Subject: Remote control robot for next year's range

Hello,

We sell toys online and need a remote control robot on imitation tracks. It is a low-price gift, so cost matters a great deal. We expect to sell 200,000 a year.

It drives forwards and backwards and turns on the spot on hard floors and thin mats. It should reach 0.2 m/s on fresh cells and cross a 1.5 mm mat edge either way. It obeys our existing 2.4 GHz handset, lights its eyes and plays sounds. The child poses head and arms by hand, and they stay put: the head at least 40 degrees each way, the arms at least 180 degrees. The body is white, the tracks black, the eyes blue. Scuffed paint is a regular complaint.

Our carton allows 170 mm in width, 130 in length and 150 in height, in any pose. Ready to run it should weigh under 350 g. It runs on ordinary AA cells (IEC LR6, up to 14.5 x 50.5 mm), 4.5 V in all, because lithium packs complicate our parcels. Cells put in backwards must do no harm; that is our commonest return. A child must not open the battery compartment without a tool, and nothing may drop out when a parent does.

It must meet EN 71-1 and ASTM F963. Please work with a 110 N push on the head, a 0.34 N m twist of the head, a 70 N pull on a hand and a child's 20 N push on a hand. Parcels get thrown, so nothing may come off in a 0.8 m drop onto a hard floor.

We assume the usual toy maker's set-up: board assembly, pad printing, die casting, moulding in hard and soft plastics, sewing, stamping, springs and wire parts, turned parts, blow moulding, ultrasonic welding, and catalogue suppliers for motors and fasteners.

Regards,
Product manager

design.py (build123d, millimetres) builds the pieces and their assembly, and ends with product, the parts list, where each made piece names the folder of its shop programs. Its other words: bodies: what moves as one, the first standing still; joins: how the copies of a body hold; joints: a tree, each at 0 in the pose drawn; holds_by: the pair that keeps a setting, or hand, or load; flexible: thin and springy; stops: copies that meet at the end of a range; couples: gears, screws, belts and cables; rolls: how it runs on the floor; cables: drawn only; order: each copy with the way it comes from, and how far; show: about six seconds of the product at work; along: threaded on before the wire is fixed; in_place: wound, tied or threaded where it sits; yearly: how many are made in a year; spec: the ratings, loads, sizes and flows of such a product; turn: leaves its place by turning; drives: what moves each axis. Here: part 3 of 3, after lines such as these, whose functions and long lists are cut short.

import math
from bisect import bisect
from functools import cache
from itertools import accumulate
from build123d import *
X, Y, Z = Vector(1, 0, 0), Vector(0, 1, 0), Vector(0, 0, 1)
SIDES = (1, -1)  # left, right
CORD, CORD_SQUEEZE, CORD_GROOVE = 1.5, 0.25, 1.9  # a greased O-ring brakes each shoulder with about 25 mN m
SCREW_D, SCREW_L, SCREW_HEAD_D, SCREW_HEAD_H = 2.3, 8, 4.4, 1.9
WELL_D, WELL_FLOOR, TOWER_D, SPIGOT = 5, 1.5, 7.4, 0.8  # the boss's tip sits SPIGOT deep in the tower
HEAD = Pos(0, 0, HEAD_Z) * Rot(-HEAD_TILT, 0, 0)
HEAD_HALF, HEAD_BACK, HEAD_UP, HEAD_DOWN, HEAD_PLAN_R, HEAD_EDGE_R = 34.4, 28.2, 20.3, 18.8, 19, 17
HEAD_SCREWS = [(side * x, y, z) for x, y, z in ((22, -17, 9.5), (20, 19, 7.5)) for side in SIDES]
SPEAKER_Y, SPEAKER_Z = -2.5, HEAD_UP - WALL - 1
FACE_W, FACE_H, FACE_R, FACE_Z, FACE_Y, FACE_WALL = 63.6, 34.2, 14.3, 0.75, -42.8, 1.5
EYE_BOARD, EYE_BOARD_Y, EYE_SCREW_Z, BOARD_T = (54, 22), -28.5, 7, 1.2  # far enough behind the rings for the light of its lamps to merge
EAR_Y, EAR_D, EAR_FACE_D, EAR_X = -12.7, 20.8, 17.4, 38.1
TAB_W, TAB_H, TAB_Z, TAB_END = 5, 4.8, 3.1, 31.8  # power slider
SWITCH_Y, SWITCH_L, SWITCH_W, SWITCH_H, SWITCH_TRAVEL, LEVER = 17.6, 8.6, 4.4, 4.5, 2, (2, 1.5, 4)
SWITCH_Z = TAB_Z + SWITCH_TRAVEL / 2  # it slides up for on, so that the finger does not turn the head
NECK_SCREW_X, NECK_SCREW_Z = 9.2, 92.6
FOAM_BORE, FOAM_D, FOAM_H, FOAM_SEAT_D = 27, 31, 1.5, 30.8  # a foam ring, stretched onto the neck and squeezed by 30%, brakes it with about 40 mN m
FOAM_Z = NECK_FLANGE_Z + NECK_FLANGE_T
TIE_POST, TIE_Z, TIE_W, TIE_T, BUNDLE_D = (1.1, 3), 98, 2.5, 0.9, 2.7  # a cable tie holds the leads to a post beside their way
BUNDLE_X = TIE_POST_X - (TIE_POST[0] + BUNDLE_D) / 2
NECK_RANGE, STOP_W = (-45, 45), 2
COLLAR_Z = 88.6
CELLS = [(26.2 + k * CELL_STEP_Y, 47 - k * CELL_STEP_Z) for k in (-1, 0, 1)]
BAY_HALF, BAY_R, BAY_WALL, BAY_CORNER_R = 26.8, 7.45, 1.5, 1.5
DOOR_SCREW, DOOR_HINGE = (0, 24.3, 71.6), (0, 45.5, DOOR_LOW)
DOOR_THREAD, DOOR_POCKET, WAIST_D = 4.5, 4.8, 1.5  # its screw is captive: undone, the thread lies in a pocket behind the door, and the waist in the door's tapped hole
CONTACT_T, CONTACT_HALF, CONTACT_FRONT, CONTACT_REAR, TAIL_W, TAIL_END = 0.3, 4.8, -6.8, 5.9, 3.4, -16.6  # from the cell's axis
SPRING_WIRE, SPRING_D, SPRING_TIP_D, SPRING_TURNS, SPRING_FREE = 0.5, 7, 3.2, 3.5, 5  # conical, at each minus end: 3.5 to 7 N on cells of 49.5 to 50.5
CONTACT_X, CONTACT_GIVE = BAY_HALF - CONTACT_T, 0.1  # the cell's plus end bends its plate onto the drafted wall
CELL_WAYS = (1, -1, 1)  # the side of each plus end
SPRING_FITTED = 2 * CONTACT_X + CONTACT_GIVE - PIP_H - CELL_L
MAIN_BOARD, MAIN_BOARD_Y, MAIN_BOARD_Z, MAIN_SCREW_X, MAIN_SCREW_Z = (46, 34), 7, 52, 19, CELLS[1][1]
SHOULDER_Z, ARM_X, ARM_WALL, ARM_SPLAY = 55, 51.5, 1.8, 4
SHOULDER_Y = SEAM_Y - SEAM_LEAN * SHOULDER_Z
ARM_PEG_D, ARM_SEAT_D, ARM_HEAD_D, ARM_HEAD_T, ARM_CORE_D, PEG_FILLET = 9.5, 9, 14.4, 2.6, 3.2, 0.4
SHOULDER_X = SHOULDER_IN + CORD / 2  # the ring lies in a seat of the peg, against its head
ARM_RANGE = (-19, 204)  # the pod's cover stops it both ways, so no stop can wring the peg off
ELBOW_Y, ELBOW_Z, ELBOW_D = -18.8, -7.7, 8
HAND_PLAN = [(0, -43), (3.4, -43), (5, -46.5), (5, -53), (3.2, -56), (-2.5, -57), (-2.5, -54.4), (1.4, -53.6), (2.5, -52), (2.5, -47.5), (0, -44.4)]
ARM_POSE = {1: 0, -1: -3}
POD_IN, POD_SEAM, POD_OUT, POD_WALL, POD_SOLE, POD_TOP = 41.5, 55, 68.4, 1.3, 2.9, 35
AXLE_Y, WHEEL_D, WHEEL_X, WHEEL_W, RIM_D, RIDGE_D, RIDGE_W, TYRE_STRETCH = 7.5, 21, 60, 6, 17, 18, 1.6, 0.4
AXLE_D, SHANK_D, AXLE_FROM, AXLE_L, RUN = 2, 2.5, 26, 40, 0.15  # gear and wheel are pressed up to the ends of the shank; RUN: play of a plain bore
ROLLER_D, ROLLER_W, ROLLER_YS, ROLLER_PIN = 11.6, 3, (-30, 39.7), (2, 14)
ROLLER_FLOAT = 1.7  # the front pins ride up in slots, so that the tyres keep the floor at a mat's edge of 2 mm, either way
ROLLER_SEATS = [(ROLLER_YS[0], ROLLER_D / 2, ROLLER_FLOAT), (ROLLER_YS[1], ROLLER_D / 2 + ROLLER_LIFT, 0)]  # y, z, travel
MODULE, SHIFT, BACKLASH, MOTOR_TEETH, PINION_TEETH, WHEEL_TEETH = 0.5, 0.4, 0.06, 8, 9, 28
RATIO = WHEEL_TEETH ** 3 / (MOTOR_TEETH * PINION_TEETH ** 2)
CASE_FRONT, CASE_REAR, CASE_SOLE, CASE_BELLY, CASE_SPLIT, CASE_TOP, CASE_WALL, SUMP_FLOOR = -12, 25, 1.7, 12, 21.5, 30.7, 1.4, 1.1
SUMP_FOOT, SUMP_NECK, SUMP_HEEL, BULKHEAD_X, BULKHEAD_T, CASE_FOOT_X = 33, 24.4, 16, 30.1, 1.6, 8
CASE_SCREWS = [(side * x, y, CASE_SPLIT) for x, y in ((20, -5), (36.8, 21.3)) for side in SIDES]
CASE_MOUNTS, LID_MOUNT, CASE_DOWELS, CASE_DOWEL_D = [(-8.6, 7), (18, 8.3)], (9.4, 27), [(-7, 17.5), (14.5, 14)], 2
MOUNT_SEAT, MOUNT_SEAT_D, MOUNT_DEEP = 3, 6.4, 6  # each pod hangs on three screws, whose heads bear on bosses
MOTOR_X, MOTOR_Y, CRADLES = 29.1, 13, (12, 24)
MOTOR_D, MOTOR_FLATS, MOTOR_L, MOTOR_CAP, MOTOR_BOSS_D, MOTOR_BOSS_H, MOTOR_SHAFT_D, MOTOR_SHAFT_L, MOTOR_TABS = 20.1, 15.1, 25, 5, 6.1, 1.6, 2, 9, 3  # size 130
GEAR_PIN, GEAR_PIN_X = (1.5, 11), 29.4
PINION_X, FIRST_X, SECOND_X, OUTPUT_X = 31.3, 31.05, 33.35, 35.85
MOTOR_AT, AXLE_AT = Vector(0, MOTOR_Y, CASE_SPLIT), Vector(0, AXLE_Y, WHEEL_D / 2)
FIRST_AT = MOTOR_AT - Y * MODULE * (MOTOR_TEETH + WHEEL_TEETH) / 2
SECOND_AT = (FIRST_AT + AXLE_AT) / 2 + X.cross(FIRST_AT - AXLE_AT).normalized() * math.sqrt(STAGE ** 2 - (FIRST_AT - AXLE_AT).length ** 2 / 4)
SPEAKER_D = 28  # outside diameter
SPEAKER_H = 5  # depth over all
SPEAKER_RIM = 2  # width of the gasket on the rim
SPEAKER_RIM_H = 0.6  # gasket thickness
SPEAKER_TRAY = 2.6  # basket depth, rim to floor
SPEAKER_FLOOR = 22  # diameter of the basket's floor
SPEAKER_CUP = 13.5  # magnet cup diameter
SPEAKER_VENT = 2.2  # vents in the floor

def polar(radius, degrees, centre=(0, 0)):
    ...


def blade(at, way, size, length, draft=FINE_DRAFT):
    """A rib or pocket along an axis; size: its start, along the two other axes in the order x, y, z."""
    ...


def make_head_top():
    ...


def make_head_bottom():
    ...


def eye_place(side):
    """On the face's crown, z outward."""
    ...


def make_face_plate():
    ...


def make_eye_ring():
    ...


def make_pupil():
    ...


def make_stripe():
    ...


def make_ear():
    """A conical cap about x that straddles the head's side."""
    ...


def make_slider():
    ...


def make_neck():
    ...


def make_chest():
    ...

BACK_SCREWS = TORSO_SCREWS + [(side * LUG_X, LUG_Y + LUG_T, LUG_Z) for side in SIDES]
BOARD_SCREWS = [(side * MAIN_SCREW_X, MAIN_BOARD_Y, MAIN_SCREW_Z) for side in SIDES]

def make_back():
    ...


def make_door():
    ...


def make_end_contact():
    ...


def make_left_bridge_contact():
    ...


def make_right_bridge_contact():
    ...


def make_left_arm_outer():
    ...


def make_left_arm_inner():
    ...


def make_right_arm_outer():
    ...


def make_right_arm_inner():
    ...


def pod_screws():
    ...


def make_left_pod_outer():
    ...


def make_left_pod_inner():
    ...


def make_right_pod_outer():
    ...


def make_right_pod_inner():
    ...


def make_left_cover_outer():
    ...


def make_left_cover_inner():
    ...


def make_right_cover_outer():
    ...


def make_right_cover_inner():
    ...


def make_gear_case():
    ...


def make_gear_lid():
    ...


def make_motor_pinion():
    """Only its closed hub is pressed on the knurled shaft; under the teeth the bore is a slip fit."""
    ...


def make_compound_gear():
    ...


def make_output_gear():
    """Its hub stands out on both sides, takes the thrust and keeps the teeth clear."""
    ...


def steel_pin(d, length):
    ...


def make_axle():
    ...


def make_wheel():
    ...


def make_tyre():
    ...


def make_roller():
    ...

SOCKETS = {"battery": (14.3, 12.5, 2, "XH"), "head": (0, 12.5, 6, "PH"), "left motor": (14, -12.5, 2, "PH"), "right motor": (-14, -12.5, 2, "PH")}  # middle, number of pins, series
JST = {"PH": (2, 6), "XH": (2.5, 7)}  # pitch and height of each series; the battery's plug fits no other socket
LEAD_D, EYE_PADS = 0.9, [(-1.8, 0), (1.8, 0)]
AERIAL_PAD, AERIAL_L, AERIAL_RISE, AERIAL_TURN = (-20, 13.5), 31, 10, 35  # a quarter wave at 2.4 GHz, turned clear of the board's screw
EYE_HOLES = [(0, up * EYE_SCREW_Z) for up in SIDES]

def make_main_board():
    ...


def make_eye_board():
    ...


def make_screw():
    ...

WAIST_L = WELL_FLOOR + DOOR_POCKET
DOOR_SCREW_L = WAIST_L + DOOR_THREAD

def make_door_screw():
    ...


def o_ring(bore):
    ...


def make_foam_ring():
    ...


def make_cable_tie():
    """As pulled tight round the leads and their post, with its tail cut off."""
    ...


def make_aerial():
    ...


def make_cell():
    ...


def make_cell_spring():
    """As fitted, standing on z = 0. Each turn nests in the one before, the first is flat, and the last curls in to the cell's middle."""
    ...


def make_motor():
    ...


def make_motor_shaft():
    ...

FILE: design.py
def make_speaker_basket():
    a, b, g = SPEAKER_D / 2 - SPEAKER_RIM - 0.8, SPEAKER_FLOOR / 2, -SPEAKER_RIM_H
    with BuildPart() as basket:
        with BuildSketch(Plane.XZ):  # 0.5 mm sheet, pressed to a tray with a flat rim
            with BuildLine():
                Polyline((0, -SPEAKER_TRAY), (b, -SPEAKER_TRAY), (a, g), (SPEAKER_D / 2, g), (SPEAKER_D / 2, g - 0.5), (a + 0.5, g - 0.5), (b + 0.4, -SPEAKER_TRAY - 0.5), (0, -SPEAKER_TRAY - 0.5), close=True)
            make_face()
        revolve(axis=Axis.Z)
        with PolarLocations((SPEAKER_CUP + SPEAKER_FLOOR) / 4, 6):
            Cylinder(SPEAKER_VENT / 2, 100, mode=Mode.SUBTRACT)
        with Locations((0, 0, -SPEAKER_H)):
            Cylinder(SPEAKER_CUP / 2, SPEAKER_H - SPEAKER_TRAY, align=(Align.CENTER, Align.CENTER, Align.MIN))  # the magnet in its cup
        fillet(basket.edges().group_by(Axis.Z)[0], 0.5)
    return basket.part


def make_speaker_cone():
    a, g, c = SPEAKER_D / 2 - SPEAKER_RIM, -SPEAKER_RIM_H, SPEAKER_CUP * 0.36
    roll, low = 0.07 * SPEAKER_D, -SPEAKER_TRAY + 0.6
    with BuildPart() as cone:
        with BuildSketch(Plane.XZ):  # rim, roll, cone and dome: one curve drawn twice, 0.25 mm apart
            with BuildLine():
                for up in (0, 0.25):
                    Line((a - 0.02, g + up), (a - 0.8, g + up))
                    ThreePointArc((a - 0.8, g + up), (a - 0.8 - roll / 2, g + up + 0.1 * roll), (a - 0.8 - roll, g + up))
                    Line((a - 0.8 - roll, g + up), (c, low + up))
                    ThreePointArc((c, low + up), (c / 2, low + up + 0.19 * c), (0, low + up + 0.25 * c))
                Line((a - 0.02, g), (a - 0.02, g + 0.25))
                Line((0, low + 0.25 * c), (0, low + 0.25 * c + 0.25))
            make_face()
        revolve(axis=Axis.Z)
    return cone.part


def make_speaker_gasket():
    with BuildPart() as gasket:
        Cylinder(SPEAKER_D / 2, SPEAKER_RIM_H, align=(Align.CENTER, Align.CENTER, Align.MAX))
        Cylinder(SPEAKER_D / 2 - SPEAKER_RIM, SPEAKER_RIM_H, align=(Align.CENTER, Align.CENTER, Align.MAX), mode=Mode.SUBTRACT)
    return gasket.part


def make_speaker_terminals():
    wide = (SPEAKER_FLOOR - SPEAKER_CUP) / 2 - 0.6
    with BuildPart() as terminals:
        with Locations((0, -(SPEAKER_FLOOR + SPEAKER_CUP) / 4, -SPEAKER_TRAY - 0.5)):
            Box(SPEAKER_CUP * 0.38, wide, 0.6, align=(Align.CENTER, Align.CENTER, Align.MAX))
        with Locations((-SPEAKER_CUP * 0.1, -(SPEAKER_FLOOR + SPEAKER_CUP) / 4, -SPEAKER_TRAY - 1.1), (SPEAKER_CUP * 0.1, -(SPEAKER_FLOOR + SPEAKER_CUP) / 4, -SPEAKER_TRAY - 1.1)):
            Cylinder(min(wide, SPEAKER_CUP * 0.2) * 0.4, 0.2, align=(Align.CENTER, Align.CENTER, Align.MAX))  # solder
    return terminals.part


def make_switch():
    with BuildPart() as body:
        add(blade((0, 0, 0), Z, (SWITCH_L, SWITCH_W), SWITCH_H, 0))
        add(blade((0, 0, SWITCH_H - 1), Z, (LEVER[0] + SWITCH_TRAVEL + 0.2, LEVER[1] + 0.2), 2, 0), mode=Mode.SUBTRACT)
        add([blade((x, 0, 0), -Z, (0.6, 0.4), 3.2, 0) for x in (-2, 0, 2)] + [blade((side * 4.1, 0, 0), -Z, (0.3, 1.1), 3, 0) for side in SIDES])  # pins and frame legs
    return body.part


def make_switch_lever():
    with BuildPart() as lever:
        add(blade((-SWITCH_TRAVEL / 2, 0, SWITCH_H - 0.95), Z, LEVER[:2], LEVER[2] + 0.95, 0))
    return lever.part


# ---------------------------------------------------------------- places

def driven(at, way, back=WELL_FLOOR):
    """A screw that runs along way into the boss at the point given, with its head back from there."""
    return Location(Plane(Vector(at) - way * back, z_dir=-way))


def on_shaft(side, x, at, phase=0):
    """On a shaft across the robot, z outward, with the first tooth at phase degrees from +y toward +z."""
    return Location(Plane(at + X * side * x, x_dir=(0, *polar(1, phase)), z_dir=X * side))


def meshed(phase, at, teeth, other_at):
    """The phase of the wheel at other_at that meshes with a pinion."""
    line = math.degrees(math.atan2((other_at - at).Z, (other_at - at).Y))
    return line + 180 + (180 - (phase - line) * teeth) / WHEEL_TEETH


def shoulder(side):
    return Pos(side * ARM_X, SHOULDER_Y, SHOULDER_Z) * Rot(-ARM_POSE[side], 0, 0) * Rot(0, 0, side * ARM_SPLAY)


FIRST_PHASE = meshed(0, MOTOR_AT, MOTOR_TEETH, FIRST_AT)
SECOND_PHASE = meshed(FIRST_PHASE, FIRST_AT, PINION_TEETH, SECOND_AT)
OUTPUT_PHASE = meshed(SECOND_PHASE, SECOND_AT, PINION_TEETH, AXLE_AT)
SWITCH = HEAD * Location(Plane((0, SWITCH_Y, SWITCH_Z), x_dir=Z, z_dir=Y))
SPEAKER_PLACE = HEAD * Pos(0, SPEAKER_Y, SPEAKER_Z)
MAIN_PLACE = Location(Plane((0, MAIN_BOARD_Y, MAIN_BOARD_Z), x_dir=X, z_dir=-Y))
EYE_PLACE = HEAD * Location(Plane((0, EYE_BOARD_Y + BOARD_T, FACE_Z), x_dir=X, z_dir=-Y))
ROLLERS = [(side * POD_SEAM, y, z) for side in SIDES for y, z, _ in ROLLER_SEATS]
SCREW_PLACES = {
    "case": [driven(at, -Z) for at in CASE_SCREWS],
    "mount": [driven((side * POD_IN, y, z), -X * side, MOUNT_SEAT) for side in SIDES for y, z in (*CASE_MOUNTS, LID_MOUNT)],
    "pod": [driven((side * x, y, z), -X * side) for side in SIDES for x, y, z in pod_screws()],
    "eyes": [HEAD * driven((0, EYE_BOARD_Y, FACE_Z + z), -Y, BOARD_T) for _, z in EYE_HOLES],
    "neck": [driven((side * NECK_SCREW_X, 0, NECK_SCREW_Z), -Z, 0) for side in SIDES],
    "head": [HEAD * driven(at, Z) for at in HEAD_SCREWS],
    "board": [driven(at, Y, BOARD_T) for at in BOARD_SCREWS],
    "torso": [driven(at, -Y) for at in BACK_SCREWS],
}

if __name__ == "__main__":
    ring, pupil, stripe, ear, screw = make_eye_ring(), make_pupil(), make_stripe(), make_ear(), make_screw()
    end_contact, cell_spring, cell = make_end_contact(), make_cell_spring(), make_cell()
    motor, motor_shaft, pinion, compound, output = make_motor(), make_motor_shaft(), make_motor_pinion(), make_compound_gear(), make_output_gear()

    axle, wheel, tyre, roller, gear_pin, roller_pin = make_axle(), make_wheel(), make_tyre(), make_roller(), steel_pin(*GEAR_PIN), steel_pin(*ROLLER_PIN)
    assembly = Compound(children=[
        Pos() * make_back(),  # Back-1
        Pos() * make_chest(),  # Chest-1
        Pos() * make_door(),  # Battery door-1
        driven(DOOR_SCREW, -Y) * make_door_screw(),  # Door screw-1
        Pos(BAY_HALF, *CELLS[0]) * end_contact,  # End contact-1
        Pos(-BAY_HALF, *CELLS[2]) * Rot(0, 180, 0) * end_contact,  # End contact-2
        Pos(BAY_HALF, *CELLS[1]) * make_left_bridge_contact(),  # Left bridge contact-1
        Pos(-BAY_HALF, *CELLS[0]) * make_right_bridge_contact(),  # Right bridge contact-1
        *[Pos(-way * CONTACT_X, y, z) * Rot(0, way * 90, 0) * cell_spring for way, (y, z) in zip(CELL_WAYS, CELLS)],  # Cell spring
        *[Pos(way * (SPRING_FITTED - CONTACT_X), y, z) * Rot(0, way * 90, 0) * cell for way, (y, z) in zip(CELL_WAYS, CELLS)],  # Cell
        MAIN_PLACE * make_main_board(),  # Main board-1
        MAIN_PLACE * Pos(*AERIAL_PAD, BOARD_T) * Rot(0, 0, AERIAL_TURN) * make_aerial(),  # Aerial-1
        Pos() * make_neck(),  # Neck-1
        Pos(0, 0, FOAM_Z) * make_foam_ring(),  # Neck ring-1
        Pos(BUNDLE_X - BUNDLE_D / 2, 0, TIE_Z) * make_cable_tie(),  # Cable tie-1
        HEAD * make_head_bottom(),  # Head bottom-1
        HEAD * make_head_top(),  # Head top-1
        HEAD * make_face_plate(),  # Face-1
        *[HEAD * Location(eye_place(side)) * ring for side in SIDES],  # Eye ring
        *[HEAD * Location(eye_place(side)) * pupil for side in SIDES],  # Pupil
        EYE_PLACE * make_eye_board(),  # Eye board-1
        *[HEAD * Rot(0, turn, 0) * stripe for turn in (0, 180)],  # Stripe
        *[HEAD * Pos(0, EAR_Y, 0) * Rot(0, 0, turn) * ear for turn in (0, 180)],  # Ear
        SPEAKER_PLACE * make_speaker_basket(),  # Loudspeaker basket-1
        SPEAKER_PLACE * make_speaker_cone(),  # Loudspeaker cone-1
        SPEAKER_PLACE * make_speaker_gasket(),  # Loudspeaker gasket-1
        SPEAKER_PLACE * make_speaker_terminals(),  # Loudspeaker terminals-1
        SWITCH * make_switch(),  # Switch-1
        SWITCH * make_switch_lever(),  # Switch lever-1
        HEAD * Pos(0, 0, TAB_Z) * make_slider(),  # Power slider-1
        shoulder(1) * make_left_arm_outer(),  # Left arm outer-1
        shoulder(1) * make_left_arm_inner(),  # Left arm inner-1
        shoulder(-1) * make_right_arm_outer(),  # Right arm outer-1
        shoulder(-1) * make_right_arm_inner(),  # Right arm inner-1
        *[Pos(side * SHOULDER_X, SHOULDER_Y, SHOULDER_Z) * Rot(0, 90, 0) * o_ring(ARM_SEAT_D) for side in SIDES],  # Shoulder ring
        Pos() * make_gear_case(),  # Gear case-1
        Pos() * make_gear_lid(),  # Gear lid-1
        *[on_shaft(side, MOTOR_X, MOTOR_AT) * motor for side in SIDES],  # Motor
        *[on_shaft(side, MOTOR_X, MOTOR_AT) * motor_shaft for side in SIDES],  # Motor shaft
        *[on_shaft(side, PINION_X, MOTOR_AT) * pinion for side in SIDES],  # Motor pinion
        *[on_shaft(side, x, at, phase) * compound for side in SIDES for x, at, phase in ((FIRST_X, FIRST_AT, FIRST_PHASE), (SECOND_X, SECOND_AT, SECOND_PHASE))],  # Compound gear
        *[on_shaft(side, GEAR_PIN_X, at) * gear_pin for side in SIDES for at in (FIRST_AT, SECOND_AT)],  # Gear pin
        *[on_shaft(side, OUTPUT_X, AXLE_AT, OUTPUT_PHASE) * output for side in SIDES],  # Output gear
        *[on_shaft(side, AXLE_FROM, AXLE_AT) * axle for side in SIDES],  # Half axle
        *[on_shaft(side, WHEEL_X, AXLE_AT) * wheel for side in SIDES],  # Drive wheel
        *[on_shaft(side, WHEEL_X, AXLE_AT) * tyre for side in SIDES],  # Tyre
        *[Pos(at) * Rot(0, 90, 0) * roller for at in ROLLERS],  # Roller
        *[Pos(at) * Rot(0, 90, 0) * Pos(0, 0, -ROLLER_PIN[1] / 2) * roller_pin for at in ROLLERS],  # Roller pin
        Pos() * make_left_pod_inner(),  # Left pod inner-1
        Pos() * make_left_pod_outer(),  # Left pod outer-1
        Pos() * make_right_pod_inner(),  # Right pod inner-1
        Pos() * make_right_pod_outer(),  # Right pod outer-1
        Pos() * make_left_cover_inner(),  # Left cover inner-1
        Pos() * make_left_cover_outer(),  # Left cover outer-1
        Pos() * make_right_cover_inner(),  # Right cover inner-1
        Pos() * make_right_cover_outer(),  # Right cover outer-1
        *[place * screw for places in SCREW_PLACES.values() for place in places],  # Screw
    ])


# ---------------------------------------------------------------- the product

def made(name, finish, material="ABS"):
    return {name: {"folder": name.lower().replace(" ", "_"), "material": material, "finish": finish}}


def screws(group, side=0):
    """The copies of one group of screws, or its left or right half."""
    first = sum(len(places) for places in list(SCREW_PLACES.values())[:list(SCREW_PLACES).index(group)])
    return [f"Screw-{first + k + 1}" for k, place in enumerate(SCREW_PLACES[group]) if place.position.X * side >= 0]


def in_head(*point):
    return list((HEAD * Pos(*point)).position)


def head_way(way):
    return list((HEAD * Pos(way)).position - HEAD.position)


def put(copies, way, travel):
    return {"put": [copies] if isinstance(copies, str) else copies, "from": list(way), "travel": travel}


def wire(colour, *points):
    return {"d": LEAD_D, "finish": f"{colour} plastic", "through": [[body, list(at), list(way)] for body, at, way in points]}


WHITE, BLACK = "#f0eef6 plastic", "#141416 plastic"
HANDS = [("left", 1, 1), ("right", -1, 2)]  # name, side, number of its copies
MOTOR, SLIDE_SWITCH = "small brushed DC motor 130, 6 V, 12500 rpm, knurled shaft", "slide switch SPDT, 8.6 x 4.4, 2 mm travel, lever 4"
SPEAKER, SPEAKER_PARTS = "small loudspeaker 28 x 5, 8 ohm, 0.5 W", [f"Loudspeaker {part}-1" for part in ("basket", "cone", "gasket", "terminals")]
VOLTS, MOTOR_VOLTS, MOTOR_RPM, MOTOR_TORQUE, MOTOR_STALL, GEAR_YIELD = 4.5, 6, 12500, 0.0007, 0.0036, 0.9 ** 3
SHARE, LOADED = VOLTS / MOTOR_VOLTS, 0.8  # of the motor's rated figures; of its free speed, at rated torque
MOTOR_OHMS, IDLE_AMPS, SENSE_VOLTS, SENSE_OHMS = 6, 0.07, 0.15, 0.43
HELD = (SENSE_VOLTS / SENSE_OHMS - IDLE_AMPS) / (MOTOR_VOLTS / MOTOR_OHMS - IDLE_AMPS)  # of its stall torque, at the driver's current limit
UP, BACKWARD = Vector(head_way(Z)), Vector(head_way(Y))
AXES = lambda side, at: {"at": [side * BULKHEAD_X, at.Y, at.Z], "axis": [1, 0, 0]}


def gear_train(hand, side, n):
    """Each shaft is laid into the case by itself, and rolls into mesh."""
    return [
        {"group": f"{hand} axle", "steps": [{"put": [f"Half axle-{n}"]}, put(f"Output gear-{n}", -X * side, 14)]},
        {"group": f"{hand} motor", "steps": [{"put": [f"Motor-{n}", f"Motor shaft-{n}"]}, put(f"Motor pinion-{n}", X * side, 10)]},
        *({"group": f"{hand} {stage} gear", "steps": [{"put": [f"Compound gear-{k}"]}, put(f"Gear pin-{k}", X * side, 14)]} for stage, k in (("second", 2 * n), ("first", 2 * n - 1))),
        *(put(f"@{hand} {shaft}", Z, 30) for shaft in ("axle", "second gear", "motor", "first gear")),
    ]


def pod_steps(hand, side, n):
    name, out = hand.capitalize(), X * side
    return [
        {"group": f"{hand} pod", "steps": [{"put": [f"{name} pod inner-1"]}, put(f"{name} cover inner-1", -out, 18)]},
        put(f"@{hand} pod", out, 30), put(screws("mount", side), out, 10),
        {"group": f"{hand} wheel", "steps": [{"put": [f"Drive wheel-{n}"]}, put(f"Tyre-{n}", out, 8)]}, put(f"@{hand} wheel", out, 12),
        put([f"Roller pin-{2 * n - k}" for k in (0, 1)], out, 14), put([f"Roller-{2 * n - k}" for k in (0, 1)], out, 14),
        put(f"{name} pod outer-1", out, 16), put(screws("pod", side), out, 22), put(f"{name} cover outer-1", out, 18),
    ]


def pin(socket, number):
    """Where a lead leaves its plug on the main board."""
    x, y, count, series = SOCKETS[socket]
    pitch, height = JST[series]
    return (MAIN_PLACE * Pos(x + (number - (count + 1) / 2) * pitch, y, BOARD_T + height)).position


def neck_lead(colour, number, *beyond):
    """One of the six leads that run from the main board up through the neck."""
    start, (x, y) = pin("head", number), polar(LEAD_D, 240 - 60 * number)
    return wire(colour, ("torso", start, -Y), ("torso", start + Vector(0, -4, 4), Z), ("torso", (x, y - 1, 80), Z), ("head", (x + BUNDLE_X, y, 90), Z), ("head", (x + BUNDLE_X, y, TIE_Z + TIE_W), Z),
                *(("head", in_head(*at), head_way(way)) for at, way in beyond))


def motor_lead(colour, hand, side, number):
    start, tab = pin(f"{hand} motor", number), MOTOR_AT + Vector(side * 1.5, (2 * number - 3) * MOTOR_D / 3, 1)
    run = [((side * 1.5, tab.Y - 6, CASE_TOP + 2.6), Y)] if number == 2 else []
    return wire(colour, ("torso", start, -Y), ("torso", (start.X - side * 3, start.Y - 3.5 - number, CASE_TOP + 4.5), (-side, 0, -0.6)), ("torso", (side * (0.4 + number), 0, CASE_TOP + 2.6), Y),
                *(("torso", at, way) for at, way in run), ("torso", (tab.X, tab.Y - 0.5 * (number - 1), CASE_TOP - 1), -Z), ("torso", tab, -Z))


MINUS_CONTACTS = ["Right bridge contact-1", "Left bridge contact-1", "End contact-2"]  # cell by cell
PLUS_TAIL, MINUS_TAIL = (Vector(side * CONTACT_X, y + TAIL_END + 0.5, z) for side, (y, z) in zip(SIDES, CELLS[::2]))

product = {
    "name": "Remote-controlled toy robot with imitation tracks",
    "yearly": 200000,
    "pieces": {
        **{k: v for name in ("Back", "Chest", "Battery door", "Head top", "Head bottom", "Power slider", "Left cover inner", "Left cover outer", "Right cover inner", "Right cover outer") for k, v in made(name, WHITE).items()},
        **{k: v for name in ("Neck", "Face", "Pupil", "Stripe", "Left arm outer", "Left arm inner", "Right arm outer", "Right arm inner", "Gear case", "Gear lid", "Drive wheel",
                             "Left pod inner", "Left pod outer", "Right pod inner", "Right pod outer") for k, v in made(name, BLACK, "PC" if " arm " in name else "ABS").items()},  # a pull on the hand leaves ABS arms no margin
        **made("Eye ring", "#58bcdc plastic", "PC"),  # an opal grade that scatters the light
        **made("Ear", "#35bdd0 plastic"), **made("Tyre", "black rubber", "TPE"), **made("Roller", BLACK, "acetal (POM)"),
        **{k: v for name in ("Motor pinion", "Compound gear", "Output gear") for k, v in made(name, "white plastic", "acetal (POM)").items()},
        **made("Half axle", "nickel", "cold-heading steel C10C"), **made("Main board", "green", "FR4"), **made("Eye board", "white", "FR4"),
        **{k: {**v, "flexible": True} for name in ("End contact", "Left bridge contact", "Right bridge contact") for k, v in made(name, "nickel", "spring steel").items()},
        "Screw": {"bought": f"TAPPING {SCREW_D}x{SCREW_L}"},
        "Door screw": {"bought": f"captive pan head tapping screw {SCREW_D} x {DOOR_SCREW_L:g}, waist {WAIST_D}", "material": "steel", "finish": "zinc steel", "grams": 0.4,
                       "threads": [{"male": True, "d": SCREW_D, "pitch": -1, "from": [0, 0, -WAIST_L], "to": [0, 0, -DOOR_SCREW_L]}]},
        "Gear pin": {"bought": "ISO2338 {}x{}".format(*GEAR_PIN)},
        "Roller pin": {"bought": "ISO2338 {}x{}".format(*ROLLER_PIN)},
        "Neck ring": {"bought": f"foam washer {FOAM_BORE} x {FOAM_D} x {FOAM_H}", "material": "EPDM foam", "finish": "black foam", "grams": 0.04},
        "Cable tie": {"bought": f"cable tie {TIE_W} x 100", "material": "nylon", "finish": "black plastic", "grams": 0.08, "flexible": True},
        "Shoulder ring": {"bought": f"ORING {ARM_SEAT_D}x{CORD}"},
        "Aerial": {"bought": f"hook-up wire {LEAD_D}, {AERIAL_L} long", "material": "copper", "finish": "grey plastic", "grams": 0.06},
        "Cell spring": {"bought": f"conical battery spring, wire {SPRING_WIRE}, {SPRING_D} across, free length {SPRING_FREE}", "material": "spring steel", "finish": "nickel", "grams": 0.08, "flexible": True},
        "Cell": {"bought": "CELL AA", "grams": 23},
        "Motor": {"bought": MOTOR, "material": "steel", "finish": "zinc steel", "grams": 16.6},
        "Motor shaft": {"bought": MOTOR, "material": "steel", "finish": "steel", "grams": 0.27},
        "Loudspeaker basket": {"bought": SPEAKER, "material": "zinc steel", "finish": "zinc steel", "grams": 5.2},
        "Loudspeaker cone": {"bought": SPEAKER, "material": "paper or polyester film", "finish": "black", "grams": 0.16, "flexible": True},
        "Loudspeaker gasket": {"bought": SPEAKER, "material": "grey board", "finish": "grey", "grams": 0.08},
        "Loudspeaker terminals": {"bought": SPEAKER, "material": "epoxy board with solder pads", "finish": "green", "grams": 0.03},
        "Switch": {"bought": SLIDE_SWITCH, "material": "zinc steel", "finish": "zinc steel", "grams": 0.37},
        "Switch lever": {"bought": SLIDE_SWITCH, "material": "pom", "finish": "black plastic", "grams": 0.04},
    },
    "bodies": {
        "torso": ["Back-1", "Chest-1"],
        "head": ["Neck-1", "Neck ring-1", "Cable tie-1", "Head bottom-1", "Head top-1", "Face-1", "Eye board-1", *SPEAKER_PARTS, "Switch-1", *(f"{name}-{n}" for name in ("Eye ring", "Pupil", "Stripe", "Ear") for n in (1, 2)),
                 *screws("eyes"), *screws("neck"), *screws("head")],
        "slider": ["Power slider-1", "Switch lever-1"],
        **{f"{hand} {body}": copies for hand, _, n in HANDS for body, copies in (
            ("arm", [f"Shoulder ring-{n}", *(f"{hand.capitalize()} arm {half}-1" for half in ("inner", "outer"))]),
            ("wheel", [f"{name}-{n}" for name in ("Half axle", "Output gear", "Drive wheel", "Tyre")]),
            ("second gear", [f"Compound gear-{2 * n}"]), ("first gear", [f"Compound gear-{2 * n - 1}"]), ("rotor", [f"Motor shaft-{n}", f"Motor pinion-{n}"]),
            ("front pin", [f"Roller pin-{2 * n - 1}"]), ("front roller", [f"Roller-{2 * n - 1}"]), ("rear roller", [f"Roller-{2 * n}"]))},
    },
    "joins": [
        ["Loudspeaker gasket-1", "Head top-1", "glue"], ["Power slider-1", "Switch lever-1", "press"], ["Aerial-1", "Main board-1", "solder"], ["Cable tie-1", "Neck-1", "tie"],
        *([contact, "Back-1", "snap"] for contact in ("End contact-1", *MINUS_CONTACTS)),
        *([f"Cell spring-{n}", contact, "solder"] for n, contact in enumerate(MINUS_CONTACTS, 1)),
        *(join for hand, _, n in HANDS for name in [hand.capitalize()] for join in (
            [f"Eye ring-{n}", "Face-1", "glue"], [f"Pupil-{n}", f"Eye ring-{n}", "glue"], [f"Ear-{n}", f"Stripe-{n}", "glue"],
            [f"{name} arm outer-1", f"{name} arm inner-1", "glue"], [f"{name} cover inner-1", f"{name} pod inner-1", "glue"],
            [f"{name} cover outer-1", f"{name} pod outer-1", "press"],  # its pegs also catch by a bead
            [f"Motor pinion-{n}", f"Motor shaft-{n}", "press"], [f"Output gear-{n}", f"Half axle-{n}", "press"], [f"Drive wheel-{n}", f"Half axle-{n}", "press"],
            [f"Tyre-{n}", f"Drive wheel-{n}", "press"])),  # the tyre is stretched over the rim's ridge
    ],
    "joints": [
        {"name": "neck", "type": "hinge", "on": "torso", "moves": "head", "at": [0, 0, COLLAR_Z - 1], "axis": [0, 0, 1], "range": NECK_RANGE, "holds_by": ["Neck ring-1", "Back-1"]},
        {"name": "power", "type": "slide", "on": "head", "moves": "slider", "at": in_head(0, SWITCH_Y + SWITCH_H, TAB_Z), "axis": list(UP), "range": [0, SWITCH_TRAVEL], "holds_by": ["Switch lever-1", "Switch-1"]},
        *(joint for hand, side, n in HANDS for joint in (
            {"name": f"{hand} shoulder", "type": "hinge", "on": "torso", "moves": f"{hand} arm", "at": [side * SHOULDER_X, SHOULDER_Y, SHOULDER_Z], "axis": [-1, 0, 0],
             "range": [end - ARM_POSE[side] for end in ARM_RANGE], "holds_by": [f"Shoulder ring-{n}", "Back-1"]},
            *({"name": f"{hand} {body}", "type": "hinge", "on": "torso", "moves": f"{hand} {body}", **AXES(side, at)} for body, at in (("wheel", AXLE_AT), ("second gear", SECOND_AT), ("first gear", FIRST_AT), ("rotor", MOTOR_AT))),
            {"name": f"{hand} front pin", "type": "slide", "on": "torso", "moves": f"{hand} front pin", "at": ROLLERS[2 * n - 2], "axis": [0, 0, 1], "range": [0, ROLLER_FLOAT], "holds_by": "load"},
            *({"name": f"{hand} {end} roller", "type": "hinge", "on": on, "moves": f"{hand} {end} roller", "at": at, "axis": [1, 0, 0]}
              for end, on, at in zip(("front", "rear"), (f"{hand} front pin", "torso"), ROLLERS[2 * n - 2:])))),
    ],
    "stops": [*({"joint": "neck", "at": end, "between": ["Neck-1", "Back-1"]} for end in NECK_RANGE),
              *({"joint": f"{hand} front pin", "at": end, "between": [f"Roller pin-{2 * n - 1}", f"{hand.capitalize()} pod inner-1"]} for hand, _, n in HANDS for end in (0, ROLLER_FLOAT)),
              *({"joint": f"{hand} shoulder", "at": end - ARM_POSE[side], "between": [f"{hand.capitalize()} {piece} inner-1" for piece in ("arm", "cover")]} for hand, side, _ in HANDS for end in ARM_RANGE)],
    "couples": [couple for hand, _, n in HANDS for couple in (
        {"follows": f"{hand} second gear", "drive": f"{hand} wheel", "ratio": -WHEEL_TEETH / PINION_TEETH, "between": [f"Compound gear-{2 * n}", f"Output gear-{n}"]},
        {"follows": f"{hand} first gear", "drive": f"{hand} second gear", "ratio": -WHEEL_TEETH / PINION_TEETH, "between": [f"Compound gear-{2 * n - 1}", f"Compound gear-{2 * n}"]},
        {"follows": f"{hand} rotor", "drive": f"{hand} first gear", "ratio": -WHEEL_TEETH / MOTOR_TEETH, "between": [f"Motor pinion-{n}", f"Compound gear-{2 * n - 1}"]})],
    "drives": [{"joint": f"{hand} wheel", "by": [f"Motor-{n}", f"Motor shaft-{n}"], "rated": round(MOTOR_TORQUE * SHARE * RATIO * GEAR_YIELD, 3),
                "peak": round(MOTOR_STALL * HELD * RATIO * GEAR_YIELD, 3), "speed": round(LOADED * MOTOR_RPM * SHARE / RATIO * 360 / 60)} for hand, _, n in HANDS],
    "rolls": {"along": [0, -1, 0], "wheels": [pair for hand, _, n in HANDS for pair in ([f"{hand} wheel", f"Tyre-{n}"], [f"{hand} front roller", f"Roller-{2 * n - 1}"], [f"{hand} rear roller", f"Roller-{2 * n}"])]},
    # Supply: three AA cells, 4.5 V, 0.8 A with both motors stalled (1.1 A at its peaks), through a guard against reversed cells, the resettable fuse F1 (holds 1.1 A, trips by 2.2 A) and the transistors Q1 and Q12, which the head's switch turns on.
    # 4.5 V rail: the driver U4 to each motor by its own pair (0.2 A running; it limits a stalled motor to 0.35 A and 0.7 W); through the neck, the voice chip U5 to the loudspeaker (0.3 A) and Q3 to the eye board (0.08 A).
    # 3.3 V rail, 30 mA, from U2: the controller and the 2.4 GHz receiver with its wire aerial. The switch cuts all of it; there are no brakes, encoders or sensors.
    # The handset is a unit of its own, and is left out with the controller's program
    # Each lead is soldered at its far end, and crimped into a keyed JST plug at the main board (XH for the battery, PH for the others); the leads are drawn to the sockets without their plugs
    "cables": [
        wire("red", ("torso", PLUS_TAIL, -Y), ("torso", (PLUS_TAIL.X, -2, PLUS_TAIL.Z), -Y), ("torso", pin("battery", 2) + Vector(4, -5, 0), -X), ("torso", pin("battery", 2), Y)),
        wire("black", ("torso", MINUS_TAIL, -Y), ("torso", (MINUS_TAIL.X, 2, 38), (0, -1, 0.4)), ("torso", (-15, -10, 50), (1, 0, 0.4)), ("torso", pin("battery", 1) + Vector(-4, -6, -2), (1, 0, 0.4)), ("torso", pin("battery", 1), Y)),
        *(motor_lead(colour, hand, side, number) for hand, side, _ in HANDS for number, colour in ((1, "red"), (2, "blue"))),
        *(neck_lead("orange", number, ((0, 6, z - 6), (0, 1, 0.6)), ((0, SWITCH_Y - 3, z), Y)) for number, z in ((1, SWITCH_Z), (2, SWITCH_Z + 2))),
        *(neck_lead("yellow", number, ((x, SPEAKER_Y - (SPEAKER_FLOOR + SPEAKER_CUP) / 4, SPEAKER_Z - SPEAKER_TRAY - 1.3), Z)) for number, x in ((3, -1.3), (4, 1.3))),
        *(neck_lead("white", number, ((x, -14, -1), (0, -1, 0.2)), ((x, EYE_BOARD_Y + BOARD_T, FACE_Z + z), -Y)) for number, (x, z) in zip((5, 6), EYE_PADS)),
    ],
    "order": [
        *({"group": f"minus {n}", "steps": [{"put": [contact]}, put(f"Cell spring-{n}", X * way, 5)]} for n, (contact, way) in enumerate(zip(MINUS_CONTACTS, CELL_WAYS), 1)),
        {"group": "receiver", "steps": [{"put": ["Main board-1"]}, put("Aerial-1", -Y, 10)]},
        {"put": ["Back-1"]}, put("End contact-1", Y, 35), *(put(f"@minus {n}", Y, 35) for n in (1, 2, 3)), put("@receiver", -Y, 20), put(screws("board"), -Y, 20),
        {"group": "drive unit", "steps": [{"put": ["Gear case-1"]}, *(step for hand in HANDS for step in gear_train(*hand)), put("Gear lid-1", Z, 20), put(screws("case"), Z, 18)]},
        {"group": "face", "steps": [{"put": ["Face-1"]}, put(["Eye ring-1", "Eye ring-2"], BACKWARD, 20), *(put(f"Pupil-{n}", head_way(eye_place(side).z_dir), 6) for _, side, n in HANDS),
                                    put("Eye board-1", BACKWARD, 12), put(screws("eyes"), BACKWARD, 10)]},
        {"group": "jaw", "steps": [{"put": ["Neck-1"]}, put("Neck ring-1", Z, 8), put("Head bottom-1", Z, 14), put(screws("neck"), Z, 10), {"put": ["Cable tie-1"], "in_place": "tied"}]},
        {"group": "switch", "steps": [{"put": ["Switch-1", "Switch lever-1"]}, put("Power slider-1", BACKWARD, 6)]},
        {"group": "head", "steps": [{"put": ["Head top-1"]}, put(SPEAKER_PARTS, -UP, 22), put("@switch", -UP, 10), put("@face", -UP, 22), put(["Stripe-1", "Stripe-2"], -UP, 8),
                                    put("@jaw", -UP, 25), put(screws("head"), -UP, 38), *(put(f"Ear-{n}", X * side, 6) for _, side, n in HANDS)]},
        *({"group": f"{hand} arm", "steps": [{"put": [f"{hand.capitalize()} arm inner-1"]}, put(f"{hand.capitalize()} arm outer-1", X * side, 8),
                                              put(f"Shoulder ring-{n}", -X * side, 8)]} for hand, side, n in HANDS),  # the ring is stretched over the peg's head
        put("@drive unit", -Y, 110), put("@head", -Y, 60), put("@left arm", -Y, 30), put("@right arm", -Y, 30), put("Chest-1", -Y, 70), put(screws("torso"), Y, 50),
        *(step for hand in HANDS for step in pod_steps(*hand)),
        put(["Cell-1", "Cell-2", "Cell-3"], Y, 30),
        {"put": ["Battery door-1"], "turn": {"at": DOOR_HINGE, "axis": [-1, 0, 0], "angle": 25}, "from": [0, 0.4, 1], "travel": 12}, put("Door screw-1", Y, 14),
    ],
    "show": [{"move": {"power": SWITCH_TRAVEL}, "seconds": 0.3}, {"light": True, "seconds": 0.5}, {"move": {"roll": 130, "neck": 40}, "seconds": 1.4},
             {"move": {"left shoulder": 70, "right shoulder": 30, "neck": -40}, "seconds": 1.2}, {"move": {"left shoulder": 0, "right shoulder": 75, "neck": 0}, "seconds": 1},
             {"move": {"roll": 0, "right shoulder": 0}, "seconds": 1.6}],
    "spec": {"grams": 270, "volts": VOLTS, "size": [None, None, 133],
             "loads": [{"on": "Head top-1", "newtons": 110, "way": [0, 0, -1], "at": in_head(0, 12, HEAD_UP)}, {"joint": "neck", "newton_metres": 0.34},  # the push and the twist of EN 71-1
                       *({"joint": f"{hand} shoulder", "newtons": 20} for hand, _, _ in HANDS),  # a child's push on the claw
                       {"on": "Left arm outer-1", "newtons": 70, "way": [1, 0, 0], "at": list((shoulder(1) * Pos(HAND_PLAN[8][0], HAND_PLAN[8][1], ELBOW_Z / 2)).position)}]},  # the pull of ASTM F963
}
